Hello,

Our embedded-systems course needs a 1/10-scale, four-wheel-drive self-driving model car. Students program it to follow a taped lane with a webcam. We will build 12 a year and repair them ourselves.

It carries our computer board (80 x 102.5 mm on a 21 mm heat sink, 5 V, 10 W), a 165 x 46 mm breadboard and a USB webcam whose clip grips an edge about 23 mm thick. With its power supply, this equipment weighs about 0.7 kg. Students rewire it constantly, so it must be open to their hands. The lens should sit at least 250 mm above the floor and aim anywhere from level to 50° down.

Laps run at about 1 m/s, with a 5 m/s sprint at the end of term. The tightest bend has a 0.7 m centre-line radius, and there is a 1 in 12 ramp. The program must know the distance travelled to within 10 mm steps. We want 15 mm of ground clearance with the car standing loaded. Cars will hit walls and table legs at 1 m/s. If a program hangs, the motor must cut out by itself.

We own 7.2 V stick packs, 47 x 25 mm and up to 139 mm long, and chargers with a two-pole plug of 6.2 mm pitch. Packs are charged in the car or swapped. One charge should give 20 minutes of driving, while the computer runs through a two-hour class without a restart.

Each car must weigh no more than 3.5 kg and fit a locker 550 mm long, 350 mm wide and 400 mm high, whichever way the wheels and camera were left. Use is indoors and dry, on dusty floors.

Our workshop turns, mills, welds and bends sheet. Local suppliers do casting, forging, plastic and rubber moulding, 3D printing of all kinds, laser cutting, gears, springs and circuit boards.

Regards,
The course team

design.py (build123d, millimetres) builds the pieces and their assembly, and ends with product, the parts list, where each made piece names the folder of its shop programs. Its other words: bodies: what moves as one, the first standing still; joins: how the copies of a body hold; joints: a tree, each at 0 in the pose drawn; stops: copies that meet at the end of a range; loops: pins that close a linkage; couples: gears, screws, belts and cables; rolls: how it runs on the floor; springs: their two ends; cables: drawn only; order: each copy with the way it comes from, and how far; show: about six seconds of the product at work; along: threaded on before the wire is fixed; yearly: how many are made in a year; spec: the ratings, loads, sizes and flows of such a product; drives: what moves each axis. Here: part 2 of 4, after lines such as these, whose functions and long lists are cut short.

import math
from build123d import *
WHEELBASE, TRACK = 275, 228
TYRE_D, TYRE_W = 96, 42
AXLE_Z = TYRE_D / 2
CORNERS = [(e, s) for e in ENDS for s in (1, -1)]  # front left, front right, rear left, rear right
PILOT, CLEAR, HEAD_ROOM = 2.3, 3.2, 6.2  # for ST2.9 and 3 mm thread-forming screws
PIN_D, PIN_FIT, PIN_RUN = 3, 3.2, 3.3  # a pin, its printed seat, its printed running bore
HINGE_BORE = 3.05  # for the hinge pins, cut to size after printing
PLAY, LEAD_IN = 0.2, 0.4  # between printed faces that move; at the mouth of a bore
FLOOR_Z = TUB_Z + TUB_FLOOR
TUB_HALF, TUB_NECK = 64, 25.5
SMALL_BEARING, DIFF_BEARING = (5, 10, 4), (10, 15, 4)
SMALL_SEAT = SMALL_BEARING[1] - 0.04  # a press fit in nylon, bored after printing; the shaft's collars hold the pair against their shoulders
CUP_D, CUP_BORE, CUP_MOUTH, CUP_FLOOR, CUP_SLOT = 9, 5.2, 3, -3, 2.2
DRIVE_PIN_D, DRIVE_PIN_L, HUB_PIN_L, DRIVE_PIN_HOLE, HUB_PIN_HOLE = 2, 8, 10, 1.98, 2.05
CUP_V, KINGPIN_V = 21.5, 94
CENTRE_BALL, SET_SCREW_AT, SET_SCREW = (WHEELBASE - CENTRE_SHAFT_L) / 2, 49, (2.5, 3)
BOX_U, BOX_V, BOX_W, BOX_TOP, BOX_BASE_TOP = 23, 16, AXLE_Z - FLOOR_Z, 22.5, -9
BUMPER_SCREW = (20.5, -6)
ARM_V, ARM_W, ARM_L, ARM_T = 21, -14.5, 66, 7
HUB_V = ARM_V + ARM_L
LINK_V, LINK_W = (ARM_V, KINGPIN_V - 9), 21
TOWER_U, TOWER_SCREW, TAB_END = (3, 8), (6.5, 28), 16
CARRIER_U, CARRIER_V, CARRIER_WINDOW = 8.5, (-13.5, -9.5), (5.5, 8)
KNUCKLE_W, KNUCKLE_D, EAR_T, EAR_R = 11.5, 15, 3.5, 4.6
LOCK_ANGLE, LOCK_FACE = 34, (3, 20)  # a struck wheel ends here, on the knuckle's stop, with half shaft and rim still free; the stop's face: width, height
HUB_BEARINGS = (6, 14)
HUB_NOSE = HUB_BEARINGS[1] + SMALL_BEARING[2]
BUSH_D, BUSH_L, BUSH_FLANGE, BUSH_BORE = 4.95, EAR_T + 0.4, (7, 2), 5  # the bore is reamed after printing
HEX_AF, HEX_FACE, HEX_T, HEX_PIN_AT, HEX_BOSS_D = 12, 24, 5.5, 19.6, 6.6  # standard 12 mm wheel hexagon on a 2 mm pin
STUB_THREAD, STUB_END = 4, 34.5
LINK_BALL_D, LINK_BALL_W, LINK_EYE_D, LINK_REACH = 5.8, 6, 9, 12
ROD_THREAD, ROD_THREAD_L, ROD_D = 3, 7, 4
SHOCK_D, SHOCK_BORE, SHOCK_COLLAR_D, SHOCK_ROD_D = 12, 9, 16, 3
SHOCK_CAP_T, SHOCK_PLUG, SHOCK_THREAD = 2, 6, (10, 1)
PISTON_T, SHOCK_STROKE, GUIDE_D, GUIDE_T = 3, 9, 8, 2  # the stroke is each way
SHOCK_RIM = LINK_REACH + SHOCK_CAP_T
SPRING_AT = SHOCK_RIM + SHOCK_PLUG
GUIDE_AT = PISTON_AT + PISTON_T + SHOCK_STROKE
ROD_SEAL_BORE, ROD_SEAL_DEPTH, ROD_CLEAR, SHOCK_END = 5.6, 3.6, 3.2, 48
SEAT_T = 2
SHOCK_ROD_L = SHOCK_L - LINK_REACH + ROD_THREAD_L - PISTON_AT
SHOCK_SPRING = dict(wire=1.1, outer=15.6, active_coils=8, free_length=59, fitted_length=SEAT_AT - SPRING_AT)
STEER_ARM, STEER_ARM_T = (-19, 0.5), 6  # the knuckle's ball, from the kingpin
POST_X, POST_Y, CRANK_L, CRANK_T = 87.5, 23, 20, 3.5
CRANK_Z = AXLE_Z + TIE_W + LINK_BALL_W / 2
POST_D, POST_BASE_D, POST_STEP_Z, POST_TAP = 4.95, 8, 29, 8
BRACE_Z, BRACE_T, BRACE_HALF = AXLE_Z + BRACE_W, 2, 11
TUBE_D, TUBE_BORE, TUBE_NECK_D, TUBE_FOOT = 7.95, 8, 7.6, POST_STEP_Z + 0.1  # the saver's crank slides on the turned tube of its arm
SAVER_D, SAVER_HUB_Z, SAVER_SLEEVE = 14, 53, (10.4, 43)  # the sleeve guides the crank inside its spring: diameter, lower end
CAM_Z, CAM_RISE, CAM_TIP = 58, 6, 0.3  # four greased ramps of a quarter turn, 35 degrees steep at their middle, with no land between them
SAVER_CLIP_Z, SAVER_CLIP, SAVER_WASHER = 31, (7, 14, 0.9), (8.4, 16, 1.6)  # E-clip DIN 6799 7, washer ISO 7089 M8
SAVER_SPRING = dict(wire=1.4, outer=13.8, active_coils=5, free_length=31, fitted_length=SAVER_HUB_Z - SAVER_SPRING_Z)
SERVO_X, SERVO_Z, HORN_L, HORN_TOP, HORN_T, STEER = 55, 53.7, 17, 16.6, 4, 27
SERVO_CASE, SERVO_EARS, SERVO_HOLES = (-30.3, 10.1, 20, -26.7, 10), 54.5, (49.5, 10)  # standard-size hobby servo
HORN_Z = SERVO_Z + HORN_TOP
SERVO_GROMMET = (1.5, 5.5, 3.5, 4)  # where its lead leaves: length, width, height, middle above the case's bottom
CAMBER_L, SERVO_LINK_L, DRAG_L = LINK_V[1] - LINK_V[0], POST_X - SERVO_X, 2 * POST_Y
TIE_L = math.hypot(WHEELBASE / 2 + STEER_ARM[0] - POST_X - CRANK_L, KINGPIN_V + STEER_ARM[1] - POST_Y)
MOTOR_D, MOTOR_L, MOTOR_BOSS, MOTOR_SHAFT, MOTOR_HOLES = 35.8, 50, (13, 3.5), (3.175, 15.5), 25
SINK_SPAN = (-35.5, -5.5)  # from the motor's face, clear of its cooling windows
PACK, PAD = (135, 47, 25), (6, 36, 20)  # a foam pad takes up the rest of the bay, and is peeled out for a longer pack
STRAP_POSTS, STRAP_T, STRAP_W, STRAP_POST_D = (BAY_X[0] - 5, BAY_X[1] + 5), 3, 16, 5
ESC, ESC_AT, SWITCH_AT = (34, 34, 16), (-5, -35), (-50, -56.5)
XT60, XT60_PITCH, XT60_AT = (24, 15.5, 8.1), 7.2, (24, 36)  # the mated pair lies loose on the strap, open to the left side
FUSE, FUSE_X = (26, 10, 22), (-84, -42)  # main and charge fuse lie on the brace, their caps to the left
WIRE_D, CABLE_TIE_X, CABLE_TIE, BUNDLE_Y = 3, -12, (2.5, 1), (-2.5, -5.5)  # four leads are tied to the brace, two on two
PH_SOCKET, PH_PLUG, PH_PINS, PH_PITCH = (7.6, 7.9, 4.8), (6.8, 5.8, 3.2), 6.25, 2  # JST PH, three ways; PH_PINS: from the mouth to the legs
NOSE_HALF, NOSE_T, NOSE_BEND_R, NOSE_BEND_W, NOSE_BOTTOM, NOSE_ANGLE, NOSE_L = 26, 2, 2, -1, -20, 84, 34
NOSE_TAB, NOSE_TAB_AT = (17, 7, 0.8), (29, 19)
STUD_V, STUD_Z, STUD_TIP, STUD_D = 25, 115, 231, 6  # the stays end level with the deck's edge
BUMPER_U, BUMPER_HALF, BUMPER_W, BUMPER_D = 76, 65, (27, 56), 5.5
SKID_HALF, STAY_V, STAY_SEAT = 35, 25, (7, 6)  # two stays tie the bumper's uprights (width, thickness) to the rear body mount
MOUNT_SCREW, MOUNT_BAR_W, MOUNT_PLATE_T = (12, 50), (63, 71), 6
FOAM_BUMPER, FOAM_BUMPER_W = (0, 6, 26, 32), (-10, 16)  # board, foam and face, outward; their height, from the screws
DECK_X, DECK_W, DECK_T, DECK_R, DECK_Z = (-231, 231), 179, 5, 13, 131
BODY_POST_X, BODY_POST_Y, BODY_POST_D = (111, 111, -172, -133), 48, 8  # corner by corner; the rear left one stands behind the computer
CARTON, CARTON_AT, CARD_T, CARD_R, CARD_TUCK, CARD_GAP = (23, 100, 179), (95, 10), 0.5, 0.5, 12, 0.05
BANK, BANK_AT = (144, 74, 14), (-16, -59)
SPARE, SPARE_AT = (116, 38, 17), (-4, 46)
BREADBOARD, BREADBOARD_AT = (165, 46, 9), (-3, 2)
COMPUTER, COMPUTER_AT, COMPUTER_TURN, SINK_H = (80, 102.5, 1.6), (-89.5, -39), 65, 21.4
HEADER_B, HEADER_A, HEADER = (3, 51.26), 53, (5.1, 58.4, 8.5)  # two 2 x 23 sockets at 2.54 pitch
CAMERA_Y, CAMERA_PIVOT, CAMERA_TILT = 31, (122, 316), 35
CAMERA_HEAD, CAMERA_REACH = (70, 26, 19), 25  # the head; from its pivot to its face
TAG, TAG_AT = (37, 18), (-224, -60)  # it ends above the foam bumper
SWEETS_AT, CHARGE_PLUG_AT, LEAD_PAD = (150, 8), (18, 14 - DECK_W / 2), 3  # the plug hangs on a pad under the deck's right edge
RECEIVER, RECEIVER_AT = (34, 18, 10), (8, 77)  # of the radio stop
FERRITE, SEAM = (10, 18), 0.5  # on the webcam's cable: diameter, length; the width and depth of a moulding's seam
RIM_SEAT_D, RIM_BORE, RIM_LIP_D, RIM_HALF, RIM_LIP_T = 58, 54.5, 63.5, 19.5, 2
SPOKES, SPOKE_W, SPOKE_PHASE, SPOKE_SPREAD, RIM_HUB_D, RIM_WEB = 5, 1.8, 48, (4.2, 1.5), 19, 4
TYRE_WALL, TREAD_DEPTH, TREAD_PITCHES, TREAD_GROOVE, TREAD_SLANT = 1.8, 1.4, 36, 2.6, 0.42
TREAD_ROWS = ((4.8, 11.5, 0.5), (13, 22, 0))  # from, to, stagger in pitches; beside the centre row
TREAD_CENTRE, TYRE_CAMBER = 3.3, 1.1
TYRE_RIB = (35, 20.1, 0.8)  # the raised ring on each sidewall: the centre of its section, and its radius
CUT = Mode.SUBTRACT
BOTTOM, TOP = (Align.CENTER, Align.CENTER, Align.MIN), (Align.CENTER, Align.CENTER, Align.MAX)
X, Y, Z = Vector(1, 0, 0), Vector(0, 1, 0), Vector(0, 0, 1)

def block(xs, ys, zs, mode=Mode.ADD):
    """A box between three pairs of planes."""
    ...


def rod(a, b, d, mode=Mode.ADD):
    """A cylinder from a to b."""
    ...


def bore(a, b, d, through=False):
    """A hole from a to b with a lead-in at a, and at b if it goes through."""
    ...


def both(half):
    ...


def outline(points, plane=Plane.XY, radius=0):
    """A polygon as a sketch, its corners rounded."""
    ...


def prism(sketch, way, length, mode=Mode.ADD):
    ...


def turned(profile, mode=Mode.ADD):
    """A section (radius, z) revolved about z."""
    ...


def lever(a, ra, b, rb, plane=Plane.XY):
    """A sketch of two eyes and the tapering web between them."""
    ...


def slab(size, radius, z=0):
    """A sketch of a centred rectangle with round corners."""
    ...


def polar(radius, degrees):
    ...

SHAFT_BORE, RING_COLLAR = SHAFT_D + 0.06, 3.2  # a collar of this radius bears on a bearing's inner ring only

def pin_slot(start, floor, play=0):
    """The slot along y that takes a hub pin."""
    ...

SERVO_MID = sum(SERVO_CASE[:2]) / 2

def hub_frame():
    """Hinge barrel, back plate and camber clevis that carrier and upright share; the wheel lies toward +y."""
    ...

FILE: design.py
def hub_holes():
    pin, link = HUB_V - KINGPIN_V, LINK_V[1] - KINGPIN_V
    u, w = CARRIER_WINDOW
    prism(outline([(-u, -w), (u, -w), (u, w), (-u, w)], Plane.XZ.offset(-CARRIER_V[1] - 4), 4), -Y, 10, CUT)
    bore((-CARRIER_U, pin, ARM_W), (CARRIER_U, pin, ARM_W), HINGE_BORE, True)
    rod((0, link, LINK_W), (CARRIER_U, link, LINK_W), CLEAR, CUT)
    rod((0, link, LINK_W), (-2 * CARRIER_U, link, LINK_W), PILOT, CUT)


def bearing_bores(start):
    (inner, outer), width = HUB_BEARINGS, SMALL_BEARING[2]
    rod((0, start, 0), (0, inner - 0.5, 0), CUP_D + 2, CUT)
    bore((0, inner - 0.5, 0), (0, inner + width, 0), SMALL_SEAT)
    rod((0, start, 0), (0, HUB_NOSE, 0), SMALL_BEARING[1] - 1.4, CUT)
    bore((0, HUB_NOSE, 0), (0, outer, 0), SMALL_SEAT)


def make_hub_carrier():
    with BuildPart() as part:
        hub_frame()
        for z in (KNUCKLE_W + PLAY, -KNUCKLE_W - PLAY - EAR_T):
            with BuildSketch(Plane.XY.offset(z)):
                add(lever((0, CARRIER_V[1] - 2), CARRIER_U - 1, (0, 0), EAR_R))
                with Locations((0, CARRIER_V[1] - 1)):
                    Rectangle(3 * CARRIER_U, 3 * CARRIER_U, align=(Align.CENTER, Align.MAX), mode=CUT)
            extrude(amount=EAR_T)
        rod((0, 0, -2 * KNUCKLE_W), (0, 0, 2 * KNUCKLE_W), BUSH_BORE, CUT)
        rod((0, 0, -2 * KNUCKLE_W), (0, 0, -KNUCKLE_W - PLAY - EAR_T), BUSH_FLANGE[0] + 0.5, CUT)
        block(both(CARRIER_U), (CARRIER_V[1], 0), both(KNUCKLE_W + PLAY), CUT)
        hub_holes()
    return part.part


def make_rear_upright():
    with BuildPart() as part:
        hub_frame()
        rod((0, CARRIER_V[1], 0), (0, HUB_NOSE, 0), KNUCKLE_D + 3)
        for s in (1, -1):  # gussets
            prism(outline([(CARRIER_V[1], s * 6), (CARRIER_V[1], s * 14), (HUB_V - KINGPIN_V + 2, s * 14), (HUB_NOSE - 4, s * 6)], Plane.YZ.offset(-2)), X, 4)
        bearing_bores(CARRIER_V[0])
        hub_holes()
    return part.part


def make_knuckle():
    """Kingpin on z, axle along +y; turned over, it serves the other side."""
    arm, (width, height) = Plane.XY.offset(-STEER_ARM_T / 2), LOCK_FACE
    face = [Vector(u, CARRIER_V[1]).rotate(Axis.Z, -LOCK_ANGLE) for u in (-CARRIER_U, width - CARRIER_U)]
    with BuildPart() as part:
        rod((0, -CUP_MOUTH, 0), (0, HUB_NOSE, 0), KNUCKLE_D)
        prism(lever((0, 0), 4, (0, 7), 2, Plane.XY.offset(-KNUCKLE_W)), Z, 2 * KNUCKLE_W)
        prism(lever((-4, 7), 5, STEER_ARM, 3.2, arm), Z, STEER_ARM_T)
        prism(outline([*face, (0, 0), (0, 7)], Plane.XY.offset(-height / 2)), Z, height)  # the stop lands flat on the carrier's rear leg
        bearing_bores(-KNUCKLE_D)
        rod((0, 0, -KNUCKLE_W), (0, 0, KNUCKLE_W), PILOT, CUT)
        rod((*STEER_ARM, -STEER_ARM_T), (*STEER_ARM, STEER_ARM_T), PILOT, CUT)
    return part.part


PIVOT_BUSH = [(BUSH_D / 2 - 0.2, 0), (BUSH_D / 2, 0.2), (BUSH_D / 2, BUSH_L), (BUSH_FLANGE[0] / 2, BUSH_L), (BUSH_FLANGE[0] / 2, BUSH_L + BUSH_FLANGE[1])]
BUSH_TOP, BUSH_HOLE = PIVOT_BUSH[-1][1], 3.1


def make_pivot_bush():
    with BuildPart() as part:
        turned([(BUSH_HOLE / 2, 0), *PIVOT_BUSH, (BUSH_HOLE / 2, BUSH_TOP)])
    return part.part


def rod_profile(centres):
    """A link rod between two ball links whose centres lie at z = 0 and z = centres."""
    r, tip = ROD_THREAD / 2, LINK_REACH - ROD_THREAD_L
    end = [(r - 0.4, tip), (r, tip + 0.4), (r, LINK_REACH), (ROD_D / 2, LINK_REACH)]
    return end + [(radius, centres - z) for radius, z in end[::-1]]


def link_rod(centres):
    profile = rod_profile(centres)
    with BuildPart() as part:
        turned([(0, profile[0][1]), *profile, (0, profile[-1][1])])
        rod((-ROD_D, 0, centres / 2), (ROD_D, 0, centres / 2), 1.5, CUT)  # for a tommy bar
    return part.part


def make_camber_rod():
    return link_rod(CAMBER_L)


def make_tie_rod():
    return link_rod(TIE_L)


def make_servo_rod():
    return link_rod(SERVO_LINK_L)


def make_drag_link():
    """Its ball ends let the saver's crank sink when it gives."""
    return link_rod(DRAG_L)


# ---- Shock absorber: the top eye is the origin, z runs down the shock

SHOCK_BODY = [(SHOCK_COLLAR_D / 2, SHOCK_RIM), (SHOCK_COLLAR_D / 2, SPRING_AT), (SHOCK_D / 2, SPRING_AT), (SHOCK_D / 2, SHOCK_END - 1), (SHOCK_D / 2 - 1, SHOCK_END)]
SEAL_AT, CAP_SEAL = GUIDE_AT + GUIDE_T, (10.1, 8.5, 1.6)  # the cap's O-ring: bore, groove, width
SEAL_LEAD_IN = [(CAP_SEAL[0] / 2 + 0.3, SHOCK_RIM), (CAP_SEAL[0] / 2, SHOCK_RIM + 0.5)]  # the ring comes in on the cap
SHOCK_BORES = [(CAP_SEAL[0], SHOCK_RIM + CAP_SEAL[2]), (SHOCK_THREAD[0], SPRING_AT + 1), (SHOCK_BORE, GUIDE_AT), (GUIDE_D, SEAL_AT), (ROD_SEAL_BORE, SEAL_AT + ROD_SEAL_DEPTH), (ROD_CLEAR, SHOCK_END)]
SHOCK_CAP = [*rod_profile(0)[:3], (SHOCK_COLLAR_D / 2 - 1, LINK_REACH), (SHOCK_COLLAR_D / 2, LINK_REACH + 1), (SHOCK_COLLAR_D / 2, SHOCK_RIM), (CAP_SEAL[1] / 2, SHOCK_RIM),
             (CAP_SEAL[1] / 2, SHOCK_RIM + CAP_SEAL[2]), (SHOCK_THREAD[0] / 2, SHOCK_RIM + CAP_SEAL[2]), (SHOCK_THREAD[0] / 2, SPRING_AT - 0.7), (SHOCK_THREAD[0] / 2 - 0.7, SPRING_AT)]
PISTON_D, PISTON_HOLES, GUIDE_PRESS, GUIDE_BORE = SHOCK_BORE - 0.1, (3.1, 1), 0.04, SHOCK_ROD_D + 0.08


def make_shock_body():
    with BuildPart() as part:
        turned([(0, SHOCK_RIM), *SHOCK_BODY, (0, SHOCK_END)])
        for d, floor in SHOCK_BORES:
            rod((0, 0, SHOCK_RIM), (0, 0, floor), d, CUT)
        turned([(0, SHOCK_RIM), *SEAL_LEAD_IN, (0, SEAL_LEAD_IN[1][1])], CUT)
    return part.part


def make_shock_cap():
    with BuildPart() as part:
        turned([(0, SHOCK_CAP[0][1]), *SHOCK_CAP, (0, SPRING_AT)])
    return part.part


def make_shock_rod():
    with BuildPart() as part:
        Cylinder(SHOCK_ROD_D / 2, SHOCK_ROD_L, align=BOTTOM)
        chamfer(part.edges().filter_by(GeomType.CIRCLE), 0.4)
    return part.part


def make_shock_piston():
    with BuildPart() as part:
        Cylinder(PISTON_D / 2, PISTON_T, align=BOTTOM)
        Hole(SHOCK_ROD_D / 2)
        with PolarLocations(PISTON_HOLES[0], 2):
            Hole(PISTON_HOLES[1] / 2)
    return part.part


def make_shock_guide():
    with BuildPart() as part:
        Cylinder((GUIDE_D + GUIDE_PRESS) / 2, GUIDE_T, align=BOTTOM)
        Hole(GUIDE_BORE / 2)
    return part.part


def make_spring_seat():
    spigot = SHOCK_SPRING["outer"] / 2 - SHOCK_SPRING["wire"] - PLAY
    with BuildPart() as part:
        turned([(PIN_RUN / 2, -1.5), (spigot, -1.5), (spigot, 0), (SHOCK_COLLAR_D / 2, 0), (SHOCK_COLLAR_D / 2, 1.2), (4, SEAT_T + 1.5), (2.8, SEAT_T + 1.5), (2.8, SEAT_T), (PIN_RUN / 2, SEAT_T)])
    return part.part


def coil(spring):
    with BuildPart() as part:
        Cylinder(spring["outer"] / 2, spring["fitted_length"], align=BOTTOM)
        Hole(spring["outer"] / 2 - spring["wire"])
    return part.part


def make_shock_spring():
    return coil(SHOCK_SPRING)


def make_saver_spring():
    return coil(SAVER_SPRING)


# ---- Steering: each piece stands on its post's axis, at its height in the car

STEERING_POST = [(POST_BASE_D / 2, FLOOR_Z), (POST_BASE_D / 2, POST_STEP_Z), (POST_D / 2, POST_STEP_Z), (POST_D / 2, BRACE_Z - 0.3), (POST_D / 2 - 0.3, BRACE_Z)]


def make_steering_post():
    with BuildPart() as part:
        turned([(0, FLOOR_Z), *STEERING_POST, (0, BRACE_Z)])
        for z, way in ((FLOOR_Z, 1), (BRACE_Z, -1)):
            rod((0, 0, z), (0, 0, z + way * POST_TAP), 3, CUT)
            rod((0, 0, z), (0, 0, z + way * (POST_TAP + 2)), 2.5, CUT)
    return part.part


def crank_arm(hub_d):
    prism(lever((0, 0), hub_d / 2 - 1, (CRANK_L, 0), 3.4, Plane.XY.offset(CRANK_Z)), Z, CRANK_T)
    rod((CRANK_L, 0, CRANK_Z), (CRANK_L, 0, CRANK_Z + CRANK_T), CLEAR, CUT)


def saver_cam():
    """What lies above the saver's ramps: two ridges along y, that rise evenly to either side through a quarter turn."""
    outer, top = SAVER_D / 2 + 1, CAM_Z + 2 * CAM_RISE
    with BuildPart() as cam:
        with BuildLine() as path:
            Helix(4 * CAM_RISE, CAM_RISE, outer, (0, 0, CAM_Z))
        sweep(outline([(3, CAM_Z), (outer, CAM_Z), (outer, top), (3, top)], Plane.XZ), path.line, is_frenet=True)
        split(bisect_by=Plane.XY.offset(CAM_Z + CAM_RISE + 1), keep=Keep.BOTTOM)
        mirror(about=Plane.XZ)
        mirror(about=Plane.YZ)
    return cam.part.rotate(Axis.Z, 90)


def make_idler_crank():
    with BuildPart() as part:
        rod((0, 0, TUBE_FOOT), (0, 0, BRACE_Z - PLAY), POST_BASE_D)
        rod((0, 0, CRANK_Z - 2), (0, 0, CRANK_Z + CRANK_T + 2), SAVER_D - 2)
        crank_arm(SAVER_D - 2)
        bore((0, 0, TUBE_FOOT), (0, 0, BRACE_Z), BUSH_BORE)
    return part.part


def make_saver_crank():
    sleeve_d, sleeve_z = SAVER_SLEEVE
    with BuildPart() as part:
        rod((0, 0, SAVER_HUB_Z), (0, 0, CAM_Z + CAM_RISE - CAM_TIP), SAVER_D)
        crank_arm(SAVER_D - 2)
        add(saver_cam(), mode=CUT)
        rod((0, 0, sleeve_z), (0, 0, SAVER_HUB_Z), sleeve_d)
        bore((0, 0, sleeve_z), (0, 0, CAM_Z + CAM_RISE), TUBE_BORE)
    return part.part


SAVER_GROOVE = (SAVER_CLIP_Z, SAVER_CLIP_Z + SAVER_CLIP[2] + 0.1)
SAVER_TUBE = [(TUBE_D / 2 - 0.3, TUBE_FOOT), (TUBE_D / 2, TUBE_FOOT + 0.3), (TUBE_D / 2, CAM_Z - 1)]


def make_saver_arm():
    with BuildPart() as part:
        add(saver_cam())
        rod((0, 0, CAM_Z + CAM_TIP), (0, 0, HORN_Z), SAVER_D, Mode.INTERSECT)
        rod((0, 0, CAM_Z + CAM_RISE + 0.5), (0, 0, HORN_Z), SAVER_D)
        turned([(0, TUBE_FOOT), *SAVER_TUBE, (TUBE_NECK_D / 2, CAM_Z - 0.5), (TUBE_NECK_D / 2, BRACE_Z - PLAY), (0, BRACE_Z - PLAY)])
        prism(lever((0, 0), SAVER_D / 2 - 1, (0, -HORN_L), 3.4, Plane.XY.offset(HORN_Z - STEER_ARM_T)), Z, STEER_ARM_T)
        turned([(SAVER_CLIP[0] / 2, SAVER_GROOVE[0]), (TUBE_D, SAVER_GROOVE[0]), (TUBE_D, SAVER_GROOVE[1]), (SAVER_CLIP[0] / 2, SAVER_GROOVE[1])], CUT)
        bore((0, 0, TUBE_FOOT), (0, 0, BRACE_Z), BUSH_BORE)
        rod((0, -HORN_L, CAM_Z), (0, -HORN_L, HORN_Z), PILOT, CUT)
    return part.part


# ---- Wheels: the middle plane is z = 0, the outside toward +z

RIM_SEAT = HEX_FACE + KINGPIN_V - TRACK / 2  # where the rim bears on the hexagon


HEX_SLOT_FLOOR = HEX_PIN_AT + DRIVE_PIN_D / 2


def make_wheel_hex():
    """Along the stub axle, measured from the kingpin. The wheel nut's pull ends on the pin, so that the bearings stay free."""
    with BuildPart() as part:
        with BuildSketch(Plane.XY.offset(HEX_FACE - HEX_T)):
            RegularPolygon(HEX_AF / 2, 6, major_radius=False, rotation=30)
        extrude(amount=HEX_T)
        rod((0, 0, HUB_NOSE + PLAY), (0, 0, HEX_FACE), HEX_BOSS_D)
        rod((0, 0, HUB_NOSE), (0, 0, HEX_FACE), SHAFT_BORE, CUT)
        pin_slot(HUB_NOSE, HEX_SLOT_FLOOR)
    return part.part


def make_rim():
    seat, well, lip, half = RIM_SEAT_D / 2, RIM_BORE / 2, RIM_LIP_D / 2, RIM_HALF
    hub, hub_top = RIM_HUB_D / 2, RIM_HALF - 3.5
    with BuildPart() as part:
        with BuildSketch():
            for k in range(SPOKES):
                for s in (1, -1):
                    a, b = Vector(hub - 2.5, s * SPOKE_SPREAD[0]), Vector(well + 0.5, s * SPOKE_SPREAD[1])
                    add(lever(a, SPOKE_W / 2, b, SPOKE_W / 2).rotate(Axis.Z, SPOKE_PHASE + 360 / SPOKES * k))
        extrude(amount=half)
        turned([(0, RIM_SEAT + 2), (hub, RIM_SEAT + 2), (seat, half - 8), (seat, half - 0.8), (hub, hub_top - 0.5), (0, hub_top - 0.5)], Mode.INTERSECT)
        turned([(well, -half), (lip, -half), (lip, RIM_LIP_T - half), (seat, RIM_LIP_T - half), (seat, half - RIM_LIP_T), (lip, half - RIM_LIP_T), (lip, half), (well + 1.5, half), (well, half - 1.5)])
        turned([(0, RIM_SEAT - 4.5), (hub, RIM_SEAT - 4.5), (hub, hub_top - 2), (hub - 1.5, hub_top), (0, hub_top)])
        rod((0, 0, RIM_SEAT + RIM_WEB), (0, 0, half), 11.5, CUT)
        bore((0, 0, RIM_SEAT), (0, 0, half), STUB_THREAD + PLAY)
        with BuildSketch(Plane.XY.offset(RIM_SEAT)):
            RegularPolygon((HEX_AF + PLAY) / 2, 6, major_radius=False, rotation=30)
        extrude(amount=-HEX_T, mode=CUT)
    return part.part


TYRE_CROWN, TYRE_BEAD = TYRE_D / 2 - TREAD_DEPTH, RIM_HALF - RIM_LIP_T
ROOM_R, ROOM_HALF = TYRE_CROWN - TYRE_CAMBER - TYRE_WALL, TYRE_BEAD - TYRE_WALL  # inside the casing


def tyre_section():
    """The casing from bead to bead."""
    crown, wall, bead = TYRE_CROWN, TYRE_W / 2, TYRE_BEAD
    seat, lip = RIM_SEAT_D / 2, RIM_LIP_D / 2 + 0.1
    shoulder, flank = (crown - TYRE_CAMBER, wall - 5), (crown - 5.5, wall - 0.4)
    flip = lambda p, s: (p[0], s * p[1])
    with BuildSketch(Plane.XZ) as sketch:
        with BuildLine():
            Polyline(flip(shoulder, -1), (crown, -TREAD_CENTRE - 0.7), (crown, TREAD_CENTRE + 0.7), shoulder)
            Line((seat, -bead), (seat, bead))
            for s in (1, -1):
                ThreePointArc(*(flip(p, s) for p in (shoulder, (crown - 2.6, wall - 1.9), flank)))
                ThreePointArc(*(flip(p, s) for p in (flank, ((flank[0] + lip) / 2 + 1, wall - 0.1), (lip, wall - 1.5))))
                Polyline(*(flip(p, s) for p in ((lip, wall - 1.5), (lip, bead), (seat, bead))))
        make_face()
        with Locations(*[flip(TYRE_RIB, s) for s in (1, -1)]):
            Circle(TYRE_RIB[2])
    return sketch.sketch


def tyre_room():
    half = [(RIM_SEAT_D / 2 - 2, ROOM_HALF), (RIM_LIP_D / 2 + 1, ROOM_HALF), (RIM_LIP_D / 2 + 4.5, ROOM_HALF + 2), (ROOM_R - 3, ROOM_HALF + 2), (ROOM_R, ROOM_HALF - 2)]
    return outline(half + [(r, -z) for r, z in half[::-1]], Plane.XZ)


def tread_section():
    top, edge = TYRE_D / 2, TYRE_W / 2 - 0.6
    half = [(top, TREAD_CENTRE + 0.7), (top - 0.5, TREAD_ROWS[0][1] + 0.7), (top - 1.5, edge - 2.5), (top - 3.8, edge), (top - 6.5, edge - 1.2)]
    return outline(half + [(r, -z) for r, z in half[::-1]], Plane.XZ)


def tyre_body():
    """The tyre with its tread, still solid inside."""
    pitch = math.pi * TYRE_D / TREAD_PITCHES
    half, face = (pitch - TREAD_GROOVE) / 2, Plane.YZ.offset(TYRE_D / 2 - 9)
    slant = lambda z: TREAD_SLANT * (abs(z) - TYRE_W / 4)
    with BuildPart() as blocks:
        prism(outline([(slant(z) + s * half, s * z) for s in (1, -1) for z in (-TREAD_CENTRE, 0, TREAD_CENTRE)], face), X, 10)
        for inner, outer, stagger in TREAD_ROWS:
            for s in (1, -1):
                prism(outline([(slant(z) + t + stagger * pitch, s * z) for t, z in ((-half, inner), (half, inner), (half, outer), (-half, outer))], face), X, 10)
        revolve(tread_section().rotate(Axis.Z, -30), Axis.Z, 60, mode=Mode.INTERSECT)
    with BuildPart() as part:
        revolve(tyre_section(), Axis.Z)
        with PolarLocations(0, TREAD_PITCHES):
            add(blocks.part)
    return part.part


def make_tyre():
    with BuildPart() as part:
        add(tyre_body())
        revolve(tyre_room(), Axis.Z, mode=CUT)
    return part.part


def make_tyre_foam():
    with BuildPart() as part:
        turned([(RIM_SEAT_D / 2, -ROOM_HALF), (ROOM_R - 2, -ROOM_HALF), (ROOM_R, 2 - ROOM_HALF), (ROOM_R, ROOM_HALF - 2), (ROOM_R - 2, ROOM_HALF), (RIM_SEAT_D / 2, ROOM_HALF)])
    return part.part


# ---- Nose, tail and body mounts, in the axle's measures

NOSE_CENTRE = Vector(BOX_U + NOSE_T + NOSE_BEND_R, 0, NOSE_BEND_W)
NOSE_UP = Vector(-polar(1, NOSE_ANGLE)[0], 0, polar(1, NOSE_ANGLE)[1])
NOSE_SHELF = Plane(NOSE_CENTRE + NOSE_UP * NOSE_BEND_R, x_dir=Y.cross(NOSE_UP), z_dir=NOSE_UP)  # its underside


def make_nose_plate():
    with BuildPart() as part:
        block((BOX_U, BOX_U + NOSE_T), both(NOSE_HALF), (NOSE_BOTTOM, NOSE_BEND_W))
        revolve(part.faces().sort_by(Axis.Z)[-1], Axis(NOSE_CENTRE, Y), NOSE_ANGLE)
        with BuildSketch(NOSE_SHELF) as shelf:
            Rectangle(NOSE_L, 2 * NOSE_HALF, align=(Align.MIN, Align.CENTER))
            fillet(shelf.vertices().group_by(Axis.X)[-1], 3)
            with Locations(*[(NOSE_TAB_AT[0], y) for y in both(NOSE_TAB_AT[1])]):
                Circle(CLEAR / 2 + 0.1, mode=CUT)
        extrude(amount=NOSE_T)
        for v in both(BUMPER_SCREW[0]):
            rod((BOX_U, v, BUMPER_SCREW[1]), (BOX_U + NOSE_T, v, BUMPER_SCREW[1]), CLEAR + 0.2, CUT)
    return part.part


def make_nose_tab():
    length, width, t = NOSE_TAB
    with BuildPart() as part:
        with BuildSketch():
            with Locations((length / 2 - width / 2, 0)):
                RectangleRounded(length, width, 1)
            Circle(CLEAR / 2, mode=CUT)
            with Locations((length - width - 0.5, 0)):
                RectangleRounded(5, 4, 0.5, mode=CUT)
        extrude(amount=t)
    return part.part


STAY_U, STAY_W = BUMPER_U - STAY_SEAT[1] / 2, sum(BUMPER_W) / 2


def make_rear_bumper():
    (low, high), (screw_v, screw_w), foot = BUMPER_W, BUMPER_SCREW, BOX_U + 3
    corners = [Vector(BUMPER_U, v, w) for v, w in ((-BUMPER_HALF, low), (BUMPER_HALF, low), (BUMPER_HALF - 2, high), (2 - BUMPER_HALF, high))]
    with BuildPart() as part:
        for a, b in zip(corners, corners[1:] + corners[:1]):
            rod(a, b, BUMPER_D)
        with Locations(*corners):
            Sphere(BUMPER_D / 2 + 0.2)  # stays behind the foam bumper's seat
        for v in both(STAY_V):
            with BuildSketch(Plane.XY.offset(low - 1)):
                with Locations((BUMPER_U, v)):
                    RectangleRounded(STAY_SEAT[1], STAY_SEAT[0], 1.5)
            extrude(amount=high - low + 2)
            rod((STAY_U, v, STAY_W), (STAY_U + STAY_SEAT[1], v, STAY_W), CLEAR, CUT)
        skid = [(foot - 1, -BOX_W + 2), (foot + 3, -BOX_W + 2), (BUMPER_U + 1.5, low - 1), (BUMPER_U - 1.5, low + 1), (foot - 1, -BOX_W + 7)]
        with BuildPart(mode=Mode.ADD):
            prism(outline(skid, Plane.XZ.offset(SKID_HALF)), Y, 2 * SKID_HALF)
            flare = [(foot - 1, TUB_NECK - 1), (foot + 14, SKID_HALF), (BUMPER_U + 2, SKID_HALF)]
            prism(outline(flare + [(u, -v) for u, v in flare[::-1]], Plane.XY.offset(-BOX_W)), Z, BOX_W + high, Mode.INTERSECT)
        for v in both(7):  # windows in the skid
            block((foot + 10, BUMPER_U - 8), (v - 5, v + 5), (-BOX_W, low), CUT)
        block((BOX_U, foot), both(TUB_NECK), (-BOX_W, screw_w + 4))
        for s in (1, -1):
            rod((BOX_U, s * screw_v, screw_w), (foot, s * screw_v, screw_w), CLEAR, CUT)
            rod((foot, s * screw_v, screw_w), (BUMPER_U, s * screw_v, screw_w), HEAD_ROOM, CUT)  # the driver's way
    return part.part


def bumper_layer(n, hole):
    """A layer of the foam bumper, measured outward from its seat; the screws lie at height 0."""
    (near, far), (low, high), half = FOAM_BUMPER[n:n + 2], FOAM_BUMPER_W, DECK_W / 2
    with BuildPart() as part:
        prism(outline([(-half, low), (half, low), (half, high), (-half, high)], Plane.YZ.offset(near), 5), X, far - near)
        for v in both(STUD_V):
            rod((near, v, 0), (far, v, 0), hole, CUT)
    return part.part


def make_bumper_board():
    return bumper_layer(0, CLEAR + 0.2)


def make_bumper_foam():
    return bumper_layer(1, HEAD_ROOM)


def make_bumper_face():
    """The driver reaches the screws through it."""
    return bumper_layer(2, HEAD_ROOM)


def body_mount(e):
    """A bar over the shock tower with two posts under the deck."""
    (low, high), back, top = MOUNT_BAR_W, TOWER_U[0], DECK_Z - DECK_T - AXLE_Z
    block((back - MOUNT_PLATE_T, back), both(MOUNT_SCREW[0] + 6), (MOUNT_SCREW[1] - 10, low))
    prism(lever((back - 4, -STUD_V), 4, (back - 4, STUD_V), 4, Plane.XY.offset(low)), Z, high - low)
    for s in (1, -1):
        post_u = e * BODY_POST_X[CORNERS.index((e, e * s))] - WHEELBASE / 2
        prism(lever((back - 4, s * STUD_V), 3.5, (post_u, s * BODY_POST_Y), 3, Plane.XY.offset(low)), Z, high - low)
        rod((post_u, s * BODY_POST_Y, low), (post_u, s * BODY_POST_Y, top), BODY_POST_D)
        rod((post_u, s * BODY_POST_Y, top), (post_u, s * BODY_POST_Y, top - 10), PILOT, CUT)
        rod((back - MOUNT_PLATE_T, s * MOUNT_SCREW[0], MOUNT_SCREW[1]), (back, s * MOUNT_SCREW[0], MOUNT_SCREW[1]), CLEAR, CUT)


def make_front_body_mount():
    tip, w, web = STUD_TIP - WHEELBASE / 2, STUD_Z - AXLE_Z, DECK_Z - DECK_T - AXLE_Z - 0.5
    with BuildPart() as part:
        body_mount(1)
        for v in both(STUD_V):
            rod((0, v, w), (tip, v, w), STUD_D)
            prism(outline([(-2, w), (tip - 20, w), (30, web), (-2, web)], Plane.XZ.offset(2.5 - v)), Y, 5)  # a web under the deck
            rod((tip, v, w), (tip - 9, v, w), PILOT, CUT)
        rod((tip - 36, -STUD_V, w), (tip - 36, STUD_V, w), STUD_D - 1)
    return part.part


def make_rear_body_mount():
    with BuildPart() as part:
        body_mount(-1)
        for v in both(STAY_V):  # with the skid they make a triangle behind the bumper
            prism(lever((TOWER_U[0] - 4, sum(MOUNT_BAR_W) / 2), 3.5, (STAY_U - 10, STAY_W), 3, Plane.XZ.offset(2.5 - v)), Y, 5)
            rod((STAY_U - 14, v, STAY_W), (STAY_U, v, STAY_W), STAY_SEAT[0])
            rod((STAY_U - 11.5, v, STAY_W), (STAY_U, v, STAY_W), PILOT, CUT)
    return part.part


# ---- Deck and mast

DECK_SCREWS = [(x, s * BODY_POST_Y) for x, (_, s) in zip(BODY_POST_X, CORNERS)]


def make_deck():
    with BuildPart() as part:
        with BuildSketch():
            with Locations((sum(DECK_X) / 2, 0)):
                RectangleRounded(DECK_X[1] - DECK_X[0], DECK_W, DECK_R)
            with Locations(*DECK_SCREWS):
                Circle(1.8, mode=CUT)
        extrude(amount=DECK_T)
    return part.part


def folded(path, plane):
    """The section of a strip of card whose outer face runs through the corners of path, turning left."""
    points = [Vector(p) for p in path]
    normals = [(b - a).normalized().rotate(Axis.Z, 90) for a, b in zip(points, points[1:])]
    inward = [normals[0], *(a + b for a, b in zip(normals, normals[1:])), normals[-1]]
    inside = [p + n * CARD_T for p, n in zip(points, inward)]
    with BuildSketch(plane) as sketch:
        with BuildLine():
            FilletPolyline(*points, radius=CARD_R + CARD_T)
            FilletPolyline(*inside, radius=CARD_R)
            Line(points[0], inside[0])
            Line(points[-1], inside[-1])
        make_face()
    return sketch.sketch


CARD_BEND = CARD_R + CARD_T
CARTON_WALLS = [(CARTON[0] / 2 - CARD_T, CARTON[1] / 2), (-CARTON[0] / 2, CARTON[1] / 2), (-CARTON[0] / 2, -CARTON[1] / 2), (CARTON[0] / 2, -CARTON[1] / 2),
                (CARTON[0] / 2, CARTON[1] / 2 - CARD_T - CARD_GAP), (CARTON[0] / 2 - CARD_TUCK, CARTON[1] / 2 - CARD_T - CARD_GAP)]
TUCK_X, LID_HALF = CARTON[0] / 2 - CARD_T - CARD_GAP, CARTON[1] / 2 - 2


def make_carton():
    """A tuck-end carton: four walls and a glue flap, and two lids that hinge on the back."""
    depth, width, height = CARTON
    with BuildPart() as part:
        prism(folded(CARTON_WALLS, Plane.XY.offset(CARD_BEND + 0.2)), Z, height - 2 * CARD_BEND - 0.4)
        lids = [(TUCK_X, height - CARD_TUCK), (TUCK_X, height), (-depth / 2, height), (-depth / 2, 0), (TUCK_X, 0), (TUCK_X, CARD_TUCK)]
        prism(folded(lids, Plane.XZ.offset(LID_HALF)), Y, 2 * LID_HALF)
    return part.part


def make_glue_bead():
    with BuildPart() as part:
        prism(slab((CARTON[0] + 5, CARTON[1] + 8), 4), Z, 2.5)
        fillet(part.edges().group_by(Axis.Z)[-1], 1.8)
        block(both(CARTON[0] / 2), both(CARTON[1] / 2), (0, 3), CUT)
        with Locations(*[(x - CARTON_AT[0], y - CARTON_AT[1], 0) for x, y in DECK_SCREWS[:2]]):
            Cylinder(3, 8, mode=CUT)
    return part.part


def make_tail_tag():
    """A card flag that hangs from a foot glued under the deck."""
    width, drop = TAG
    with BuildPart() as part:
        prism(folded([(CARD_TUCK, 0), (0, 0), (0, -drop)], Plane.XZ.offset(width / 2)), Y, width)
    return part.part


# ---- Bought units, modelled to their outside sizes


def make_motor():
    """The face is z = 0, the shaft points to +z."""
    with BuildPart() as part:
        rod((0, 0, 7 - MOTOR_L), (0, 0, 0), MOTOR_D)
        fillet(part.edges().sort_by(Axis.Z)[-1], 0.9)
        rod((0, 0, -MOTOR_L), (0, 0, 7 - MOTOR_L), MOTOR_D - 1)
        rod((0, 0, -MOTOR_L - 3), (0, 0, MOTOR_BOSS[1]), MOTOR_BOSS[0])
        rod((0, 0, -6), (0, 0, MOTOR_BOSS[1]), MOTOR_SHAFT[0] + 0.04, CUT)
        for s in (1, -1):
            block(both(1.8), (s * 11.6, s * 12), (-MOTOR_L - 6, -MOTOR_L))  # terminals
            rod((s * MOTOR_HOLES / 2, 0, 0), (s * MOTOR_HOLES / 2, 0, -5), 3, CUT)
            block(both(6), (s * (MOTOR_D / 2 - 2), s * MOTOR_D), (10 - MOTOR_L, 14 - MOTOR_L), CUT)  # cooling windows
    return part.part


def make_motor_shaft():
    with BuildPart() as part:
        rod((0, 0, -5.9), (0, 0, MOTOR_SHAFT[1]), MOTOR_SHAFT[0])
        block((MOTOR_SHAFT[0] / 2 - 0.3, 3), both(3), (MOTOR_BOSS[1] + 0.5, MOTOR_SHAFT[1]), CUT)
    return part.part


def make_motor_sink():
    """A finned clip round the top and the outer side of the can."""
    with BuildPart() as part:
        with BuildSketch():
            Circle(MOTOR_D / 2 + 1.3)
            with PolarLocations(MOTOR_D / 2 + 3.5, 11, 80, 110, endpoint=True):
                Rectangle(6, 1.2)
            Circle(MOTOR_D / 2, mode=CUT)
            add(outline([(0, 0), polar(40, 228), (40, -40), polar(40, 28)]), mode=CUT)
        extrude(amount=SINK_SPAN[1] - SINK_SPAN[0])
    return part.part


def make_servo_case():
    """The ears' underside is z = 0, the output stands on z."""
    rear, front, width, bottom, top = SERVO_CASE
    with BuildPart() as part:
        with Locations((SERVO_MID, 0, bottom)):
            Box(front - rear, width, top - bottom, align=BOTTOM)
        fillet(part.edges().filter_by(Axis.Z), 1)
        with BuildSketch():
            with Locations((SERVO_MID, 0)):
                RectangleRounded(SERVO_EARS, width - 1, 1.6)
                with GridLocations(*SERVO_HOLES, 2, 2):
                    Circle(1.7, mode=CUT)  # through the eyelets
        extrude(amount=2.5)
        length, across, high, middle = SERVO_GROMMET
        block((front, front + length), both(across / 2), (bottom + middle - high / 2, bottom + middle + high / 2))
        for x, d in ((0, 13), (-8, 10)):
            rod((x, 0, top), (x, 0, top + 1.6), d)
        rod((0, 0, top - 0.4), (0, 0, top + 2), 6.1, CUT)
    return part.part

def make_servo_horn():
    """The splined output with its single-arm horn and screw."""
    top = SERVO_CASE[4]
    with BuildPart() as part:
        rod((0, 0, top - 0.3), (0, 0, HORN_TOP), 5.9)
        rod((0, 0, top + 2.1), (0, 0, HORN_TOP), 8.6)
        prism(lever((0, 0), 4, (0, -HORN_L), 3.2, Plane.XY.offset(HORN_TOP - HORN_T)), Z, HORN_T)
        rod((0, 0, HORN_TOP), (0, 0, HORN_TOP + 1.5), 5.4)
        rod((0, -HORN_L, 0), (0, -HORN_L, HORN_TOP), 3.1, CUT)
    return part.part


def make_drive_battery():
    with BuildPart() as part:
        with BuildSketch(Plane.YZ):
            with Locations((0, PACK[2] / 2)):
                RectangleRounded(PACK[1], PACK[2], 11)
        extrude(amount=PACK[0] / 2, both=True)
    return part.part


def make_battery_pad():
    """As cut; the pack squeezes it by 1 mm."""
    with BuildPart() as part:
        block((0, PAD[0]), both(PAD[1] / 2), (0, PAD[2]))
    return part.part


def make_speed_controller():
    with BuildPart() as part:
        prism(slab(ESC, 2), Z, ESC[2])
        with Locations((0, -5, ESC[2])):
            with GridLocations(4, 0, 7, 1):
                Box(1.4, 18, 9, align=BOTTOM)
    return part.part


def make_power_switch():
    with BuildPart() as part:
        prism(slab((20, 9), 1), Z, 12)
        block((1, 5), both(1.5), (12, 15))
    return part.part


def make_charge_plug():
    """Two-pole plug of 6.2 mm pitch; the wires leave at -x."""
    with BuildPart() as part:
        block((0, 14), both(6.5), (0, 8))
        block((14, 25), (0.4, 5.8), (1.3, 6.7))
        rod((14, -3.1, 4), (25, -3.1, 4), 5.4)
        block((8, 22), both(2), (8, 9.5))  # latch
        for y in both(3.1):
            rod((17, y, 4), (25, y, 4), 3.4, CUT)
    return part.part


def make_lead_pad():
    """Hook and loop between the deck and the charge plug, in the plug's measures."""
    with BuildPart() as part:
        block((0, 14), both(6.5), (-LEAD_PAD, 0))
    return part.part


def make_radio_stop():
    with BuildPart() as part:
        prism(slab(RECEIVER, 2), Z, RECEIVER[2])
    return part.part


def make_battery_plug():
    """The XT60 half on the pack's leads, which leave at -x."""
    _, width, high = XT60
    with BuildPart() as part:
        block((0, 8), both(width / 2), (0, high))
        block((8, 15.6), both(width / 2 - 1), (1, high - 1))
    return part.part


def make_battery_socket():
    length, width, high = XT60
    with BuildPart() as part:
        block((8, length), both(width / 2), (0, high))
        block((8, 15.8), both(width / 2 - 0.95), (0.95, high - 0.95), CUT)
    return part.part


def make_fuse_holder():
    """The leads leave the base along x; the fuse is changed under the cap."""
    with BuildPart() as part:
        prism(slab(FUSE, 2), Z, FUSE[2] / 2)
        prism(slab((FUSE[0] - 8, FUSE[1]), 2), Z, FUSE[2])
    return part.part


def make_cable_tie():
    (width, t), top, (left, right) = CABLE_TIE, BRACE_T + 2 * WIRE_D, BUNDLE_Y
    inside = [(-BRACE_HALF, 0), (BRACE_HALF, 0), (BRACE_HALF, BRACE_T), (left + 0.5, top), (right - 0.7, top), (-BRACE_HALF, BRACE_T)]
    with BuildPart() as part:
        with BuildSketch(Plane.YZ):
            add(outline(inside))
            offset(amount=t)
            add(outline(inside), mode=CUT)
        extrude(amount=width / 2, both=True)
        block(both(2.2), (BRACE_HALF + t / 2, BRACE_HALF + 4.5), (-1, 3))  # its head
    return part.part


def make_encoder_socket():
    """Its mouth is x = 0 and faces -x; a slot in its roof takes the plug's key."""
    (length, width, high), (_, across, thick) = PH_SOCKET, PH_PLUG
    with BuildPart() as part:
        block((0, length), both(width / 2), (0, high))
        block((0, PH_PLUG[0] - 2), both(across / 2 + 0.05), ((high - thick) / 2 - 0.05, (high + thick) / 2 + 0.05), CUT)
        block((0, PH_PLUG[0] - 2), both(1.5), (high / 2, high), CUT)
    return part.part


def make_encoder_plug():
    (length, across, thick), (_, width, high) = PH_PLUG, PH_SOCKET
    with BuildPart() as part:
        block((-2, length - 2), both(across / 2), ((high - thick) / 2, (high + thick) / 2))
        block((-2, length - 2), both(1.4), (high / 2, high))  # key
        block((-2, -1), both(width / 2), ((high - thick) / 2, high))  # grip
    return part.part


def make_opto_switch():
    with BuildPart() as part:
        block(both(6.85), both(3.1), (0, 10.4))
        block(both(2.5), both(4), (2.6, 11), CUT)
    return part.part


def pebble(size, corner, edge):
    with BuildPart() as part:
        prism(slab(size, corner), Z, size[2])
        fillet([e for e in part.edges() if abs(e.tangent_at(0.5).Z) < 0.1], edge)
    return part.part


BANK_PORT_Y = -2


def make_power_bank():
    with BuildPart() as part:
        add(pebble(BANK, 9, 4.5))
        for y, width, high in ((BANK_PORT_Y, 12.1, 4.6), (BANK_PORT_Y + 20, 12.1, 4.6), (BANK_PORT_Y - 17, 8.5, 2.7)):  # USB-A and USB-C sockets
            block((-BANK[0] / 2, 10 - BANK[0] / 2), (y - width / 2, y + width / 2), (BANK[2] / 2 - high / 2, BANK[2] / 2 + high / 2), CUT)
    return part.part


def make_spare_bank():
    return pebble(SPARE, 6, 3)


HOLE_ROWS, HOLE_COLUMNS, HOLE_PITCH = (-19.5, -16.5, -8, 0, 10, 18), 30, 5.08
JUMPER_L = 14
JUMPER_PIN, CONTACT = (0.64, 0.64, 5), (0.6, 0.6, 5)  # the square pin of 2.54 mm headers, and the spring contact that grips it


def contact(column, row):
    """The mouth of a hole of the breadboard: two rail rows, then two rows either side of the channel."""
    return Vector(HOLE_PITCH * (column - (HOLE_COLUMNS - 1) / 2), HOLE_ROWS[row], BREADBOARD[2])


def make_breadboard():
    length, width, height = BREADBOARD
    with BuildPart() as part:
        prism(slab(BREADBOARD, 1), Z, height)
        block(both(length / 2), (3.5, 6.5), (height - 2, height), CUT)  # centre channel
        block(both(length / 2), (-13.2, -12.8), (height - 1, height), CUT)  # seam of the rail strip
        with Locations(*[contact(column, row) for column in range(HOLE_COLUMNS) for row in range(len(HOLE_ROWS))]):
            Box(1.3, 1.3, 1.6, mode=CUT)
            Box(*CONTACT, align=TOP, mode=CUT)
    return part.part


def make_terminal_strip():
    with BuildPart() as part:
        prism(slab((9.5, 44), 0.6), Z, 14)
        with Locations((0, 0, 14)):
            with GridLocations(2.54, 5.08, 2, 8):
                Box(1.1, 1.1, 3, mode=CUT)
    return part.part


def make_push_button():
    with BuildPart() as part:
        Box(6, 6, 3.5, align=BOTTOM)
        Cylinder(1.75, 5, align=BOTTOM)
        with GridLocations(HOLE_PITCH, 0, 2, 1):
            Box(*JUMPER_PIN, align=TOP)
    return part.part


def make_jumper_plug():
    with BuildPart() as part:
        Box(2.4, 2.4, JUMPER_L, align=BOTTOM)
        Box(*JUMPER_PIN, align=TOP)
    return part.part


# The computer: origin at a corner of its board's top, x along the short edge, y along the long one
COMPUTER_CHIPS = [(20, 34), (34, 26), (26, 10), (40, 12), (18, 78), (36, 82), (60, 8), (14, 95), (26, 96), (38, 96), (42, 46), (26, 58), (32, 58), (26, 64), (32, 64)]


def make_computer_board():
    width, length, t = COMPUTER
    with BuildPart() as part:
        with BuildSketch():
            with Locations((width / 2, length / 2)):
                RectangleRounded(width, length, 3)
                with GridLocations(width - 7, length - 7, 2, 2):
                    Circle(1.5, mode=CUT)
        extrude(amount=-t)
    return part.part


def make_computer_chip():
    with BuildPart() as part:
        Box(4.5, 4.5, 1, align=BOTTOM)
    return part.part


def make_computer_module():
    with BuildPart() as part:
        block((3, 11), (4, 20), (0, 2.5))
    return part.part


def make_computer_header():
    with BuildPart() as part:
        Box(*HEADER, align=BOTTOM)
        with Locations((0, 0, HEADER[2])):
            with GridLocations(2.54, 2.54, 2, 23):
                Box(*CONTACT, align=TOP, mode=CUT)
    return part.part


USB_A_Z, USB_C_Z = (4, 12.5), 1.7


def port(size, mouths):
    """A socket's shell behind the board's edge at x = 0; each mouth is depth, width, height, middle."""
    with BuildPart() as part:
        block((-size[0], 0), both(size[1] / 2), (0, size[2]))
        for depth, width, high, z in mouths:
            block((-depth, 0), both(width / 2), (z - high / 2, z + high / 2), CUT)
    return part.part


def make_usb_a_sockets():
    return port((17, 14, 16), [(10, 12.1, 4.6, z) for z in USB_A_Z])


def make_usb_c_socket():
    return port((8, 9.2, 3.4), [(6.6, 8.4, 2.5, USB_C_Z)])


def make_ethernet_socket():
    return port((21, 16, 13.5), [(14, 12, 8, 6)])


def make_computer_sink():
    top, span = -COMPUTER[2], (28, COMPUTER[1] - 4)
    with BuildPart() as part:
        block((6, 74), span, (top - 4, top))
        for k in range(9):
            block((7.4 + 8 * k, 8.6 + 8 * k), span, (top - SINK_H, top - 4))
    return part.part


def usb_plug(shell, grip):
    """The shell enters along -x; grip and strain relief stand out along +x."""
    with BuildPart() as part:
        with BuildSketch(Plane.YZ):
            RectangleRounded(grip[1], grip[2], grip[2] / 3)
        extrude(amount=grip[0])
        block((-shell[0], 0), both(shell[1] / 2), both(shell[2] / 2))
        rod((grip[0], 0, 0), (grip[0] + 5, 0, 0), 5)
    return part.part


USB_A, USB_C = (10, 12, 4.5), (6.6, 8.3, 2.4)  # the standard shells
GRIP_A, GRIP_C = (18, 15, 7.5), (17, 11, 6)


def make_usb_a_plug():
    return usb_plug(USB_A, GRIP_A)


def make_usb_c_plug():
    return usb_plug(USB_C, GRIP_C)


def make_wireless_adapter():
    with BuildPart() as part:
        with BuildSketch(Plane.YZ):
            RectangleRounded(19, 8.4, 2)
        extrude(amount=22)
        block((-USB_A[0], 0), both(USB_A[1] / 2), both(USB_A[2] / 2))
    return part.part


def make_cable_keeper():
    with BuildPart() as part:
        turned([(2, -6), (5, -6), (5.5, -3), (5.5, 3), (4, 7), (2, 7)])
    return part.part


def make_cable_ferrite():
    """Moulded on the webcam's cable."""
    d, length = FERRITE
    with BuildPart() as part:
        Cylinder(d / 2, length, align=BOTTOM)
        fillet(part.edges().filter_by(GeomType.CIRCLE), 1.5)
        Hole(1.6)
    return part.part


def make_webcam_clip():
    """The tilt hinge is the y axis; the clip lies over the carton's top and grips its two faces. Its rear leg hangs from a knuckle."""
    px, pz = CAMERA_PIVOT
    front, back, seat = CARTON_AT[0] + CARTON[0] / 2 - px, CARTON_AT[0] - CARTON[0] / 2 - px, DECK_Z + CARTON[2] - pz
    nose, top, half, knuckle_x, knuckle_z, knuckle_d = -3.8, seat + 9, 16, back - 8, seat + 3, 10
    side = [(nose, seat), (nose, top), (back - 7, top), (back - 8, seat - 12), (back - 4, seat - 34), (back, seat - 34), (back, seat - 24), (back - 3.5, seat - 20),
            (back - 3.5, seat), (front, seat), (front, seat - 4), (front + 5, seat - 4), (front + 8, seat)]
    with BuildPart() as part:
        prism(outline(side, Plane.XZ.offset(half)), Y, 2 * half)
        fillet(part.edges().filter_by(Axis.X).group_by(Axis.Z)[-1], 3.5)
        with BuildSketch(Plane.YZ.offset(nose)):  # the recess behind the tilt hinge
            with Locations((0, (seat + top) / 2)):
                RectangleRounded(2 * half - 2.4, top - seat - 2.4, 2.3)
        extrude(amount=-2.5, mode=CUT)
        block((knuckle_x + 4, knuckle_x + 4 + SEAM), both(half), (top - SEAM, top), CUT)
        for y0, y1 in ((0.5 - half, -9 - SEAM), (-9, 9), (9 + SEAM, half - 0.5)):
            rod((knuckle_x, y0, knuckle_z), (knuckle_x, y1, knuckle_z), knuckle_d)
        for s in (1, -1):
            rod((knuckle_x, s * half, knuckle_z), (knuckle_x, s * (half - 1), knuckle_z), 3, CUT)  # the ends of its pin
            prism(lever((-7, -1.5), 3.3, (0, 0), 3.2, Plane.XZ.offset(-s * 7.1)), Y * s, 7)
        rod((0, -14, 0), (0, 14, 0), 2.6, CUT)
    return part.part


def head_section(x, shrink):
    with BuildSketch(Plane.YZ.offset(x)) as sketch:
        RectangleRounded(CAMERA_HEAD[0] - 1.6 * shrink, CAMERA_HEAD[1] - shrink, (CAMERA_HEAD[1] - shrink) * 0.38)
    return sketch.sketch


LENS_Y = -10


def make_webcam_head():
    """It looks along +x."""
    face = CAMERA_REACH
    with BuildPart() as part:
        loft([head_section(face - CAMERA_HEAD[2], 11), head_section(face - CAMERA_HEAD[2] + 5, 4), head_section(face - 7, 0.5), head_section(face - 1, 0)])
        with BuildSketch(Plane.YZ.offset(face - 4)):  # the seam behind the bezel
            Circle(CAMERA_HEAD[0])
            RectangleRounded(CAMERA_HEAD[0] - 2 * SEAM, CAMERA_HEAD[1] - 2 * SEAM, CAMERA_HEAD[1] * 0.38 - SEAM, mode=CUT)
        extrude(amount=SEAM, mode=CUT)
        prism(lever((0, 0), 3.2, (face - CAMERA_HEAD[2] + 2, 0), 3.2, Plane.XZ.offset(7)), Y, 14)
        rod((0, -13.9, 0), (0, 13.9, 0), 2.6)
    return part.part


def make_webcam_face():
    face = CAMERA_REACH
    with BuildPart() as part:
        loft([head_section(face - 1, 2), head_section(face + 0.4, 3.5)])
        with BuildSketch(Plane.YZ.offset(face + 0.4)):
            with Locations((LENS_Y + 5, 0)):
                SlotOverall(40, 15)
        extrude(amount=-0.5, mode=CUT)
        rod((face - 1, LENS_Y, 0), (face + 1, LENS_Y, 0), 12, CUT)
        with BuildSketch(Plane.YZ.offset(face - 1)):
            with Locations((LENS_Y + 16, 0)):
                with GridLocations(1.8, 1.8, 3, 3):
                    Circle(0.5)  # microphone
        extrude(amount=2, mode=CUT)
    return part.part


def make_webcam_lens():
    with BuildPart() as part:
        turned([(0, 0), (6, 0), (6, 1.2), (4.5, 1.2), (2.5, 0.4), (0, 0.7)])
    return part.part


def make_sweet():
    with BuildPart() as part:
        prism(outline([(-20, 0), (20, 0), (20, 0.5), (16, 0.5), (12, 4), (-12, 4), (-16, 0.5), (-20, 0.5)], Plane.YZ.offset(-9)), X, 18)
    return part.part


def make_masking_tape():
    """Stuck to the deck at both ends, and over the sweets between them."""
    under = [(-64, 0), (-36, 0), (-22, 4), (14, 4), (30, 0), (64, 0)]
    with BuildPart() as part:
        prism(outline(under + [(y, z + 0.3) for y, z in under[::-1]], Plane.YZ.offset(-12)), X, 24)
    return part.part


def make_yellow_tape():
    """A torn scrap."""
    with BuildPart() as part:
        prism(outline([(-21, -9), (-11, -11), (-8, -5), (22, -9), (15, -3), (1, 12), (-10, 10), (-14, 12), (-15, 4), (-21, 1)]), Z, 0.3)
    return part.part


# ---- Standard parts


def screw(d, length, head_d, head_h, tip, socket):
    """The head bears on z = 0; socket is a hexagon's size, or 0 for a cross recess."""
    with BuildPart() as part:
        point = (0.1 * d, 0.8 * d) if tip else (0.38 * d, 0.12 * d)
        turned([(0, -length), (point[0], -length), (d / 2, point[1] - length), (d / 2, 0), (head_d / 2, 0), (head_d / 2, head_h * 0.4), (head_d * 0.3, head_h), (0, head_h)])
        drive_recess(d, head_h, socket)
    return part.part


def drive_recess(d, top, socket):
    with BuildSketch(Plane.XY.offset(top)) as sketch:
        if socket:
            RegularPolygon(socket / 2, 6, major_radius=False)
        else:
            Rectangle(d, d / 5)
            Rectangle(d / 5, d)
    prism(sketch.sketch, -Z, d * 0.35, CUT)


def tapping_screw(d, length):
    return screw(d, length, 1.9 * d, 0.83 * d, True, 0)


def button_screw(length):
    return screw(3, length, 5.7, 1.65, False, 2)


def countersunk_screw(d, length, head_d, tip):
    with BuildPart() as part:
        point = (0.1 * d, 0.8 * d) if tip else (0.4 * d, 0.1 * d)
        turned([(0, -length), (point[0], -length), (d / 2, point[1] - length), (d / 2, (d - head_d) / 2), (head_d / 2, 0), (0, 0)])
        drive_recess(d, 0, 0 if tip else 2)
    return part.part


def make_set_screw():
    d, length = SET_SCREW
    with BuildPart() as part:
        turned([(0, -length), (d / 2 - 0.3, -length), (d / 2, 0.3 - length), (d / 2, 0), (0, 0)])
        drive_recess(d, 0, 1.3)
    return part.part


def nut(d, flats, height, collar=0):
    with BuildPart() as part:
        with BuildSketch():
            RegularPolygon(flats / 2, 6, major_radius=False)
        extrude(amount=height)
        if collar:
            turned([(0, height), (flats * 0.47, height), (flats * 0.4, height + collar), (0, height + collar)])
        Hole(d / 2)
    return part.part


def ring(bore, outside, width):
    with BuildPart() as part:
        Cylinder(outside / 2, width, align=BOTTOM)
        Hole(bore / 2)
    return part.part


def inner_ring(size):
    with BuildPart() as part:
        add(ring(size[0], size[0] + 1.6, size[2]))
        chamfer(part.edges().filter_by(GeomType.CIRCLE).group_by(SortBy.RADIUS)[0], 0.15)
    return part.part


def outer_ring(size):
    """With its balls and shields."""
    bore, outside, width = size
    with BuildPart() as part:
        turned([(bore / 2 + 0.85, 0.25), (outside / 2 - 0.7, 0.25), (outside / 2 - 0.7, 0), (outside / 2, 0), (outside / 2, width), (outside / 2 - 0.7, width), (outside / 2 - 0.7, width - 0.25), (bore / 2 + 0.85, width - 0.25)])
    return part.part


def dowel(d, length):
    with BuildPart() as part:
        Cylinder(d / 2, length, align=BOTTOM)
        chamfer(part.edges().filter_by(GeomType.CIRCLE), d / 10)
    return part.part


def e_clip(groove, outside, t):
    """It opens toward +x."""
    with BuildPart() as part:
        add(ring(groove, outside, t))
        block((0, outside), both(groove * 0.42), (0, t), CUT)
    return part.part


def o_ring(bore, cord):
    with BuildPart() as part:
        Torus((bore + cord) / 2, cord / 2)
    return part.part


def make_ball_link():
    """The eye's axis is z, the M3 shank points to +x."""
    with BuildPart() as part:
        Cylinder(LINK_EYE_D / 2, 2.8)
        block((3, 5.5), both(2.4), both(1.4))
        rod((4.8, 0, 0), (LINK_REACH, 0, 0), 5.2)
        Sphere(LINK_BALL_D / 2 + 0.03, mode=CUT)
        rod((LINK_REACH - ROD_THREAD_L - 0.6, 0, 0), (LINK_REACH, 0, 0), ROD_THREAD, CUT)
    return part.part


def make_link_ball():
    with BuildPart() as part:
        Sphere(LINK_BALL_D / 2)
        Cylinder(2, LINK_BALL_W)
        Hole(1.52)
    return part.part


def make_body_clip():
    """1 mm wire: the straight leg lies on x through the post, the other bows round it."""
    bow = STRAP_POST_D / 2 + 0.55
    with BuildPart() as part:
        with BuildLine() as wire:
            Line((6, 0), (-11, 0))
            ThreePointArc((-11, 0), (-14.5, 3.5), (-11, 7))
            TangentArc((-11, 7), (-7.8, 4.9), tangent=(1, 0))
            Spline((-7.8, 4.9), (-4.5, 1.9), (0, bow), (6, bow + 1), tangents=[wire.edges()[-1] % 1, (1, 0.3)])
        with BuildSketch(Plane.YZ.offset(6)):
            Circle(0.5)
        sweep(path=wire.wire())
    return part.part


# ---- Places


def aim(at, z, x=None):
    """The place of a piece whose z axis points along z."""
    return Location(Plane(Vector(at), x_dir=x, z_dir=z))


def spot(e, s, u=0, v=0, w=0):
    """A point of the front (e = 1) or rear (e = -1) axle, on the left (s = 1) or right (s = -1)."""
    return Vector(e * (WHEELBASE / 2 + u), s * v, AXLE_Z + w)


def axle(e):
    return aim(spot(e, e), Z, X * e)


def inward(e, distance=0):
    """On the pinion shaft, z toward the car's middle."""
    return aim(spot(e, e, -distance), X * -e, Y * e)


def outward(e, s, v):
    """On the axle, z toward the wheel, y upright."""
    return aim(spot(e, s, 0, v), Y * s, X * -s)
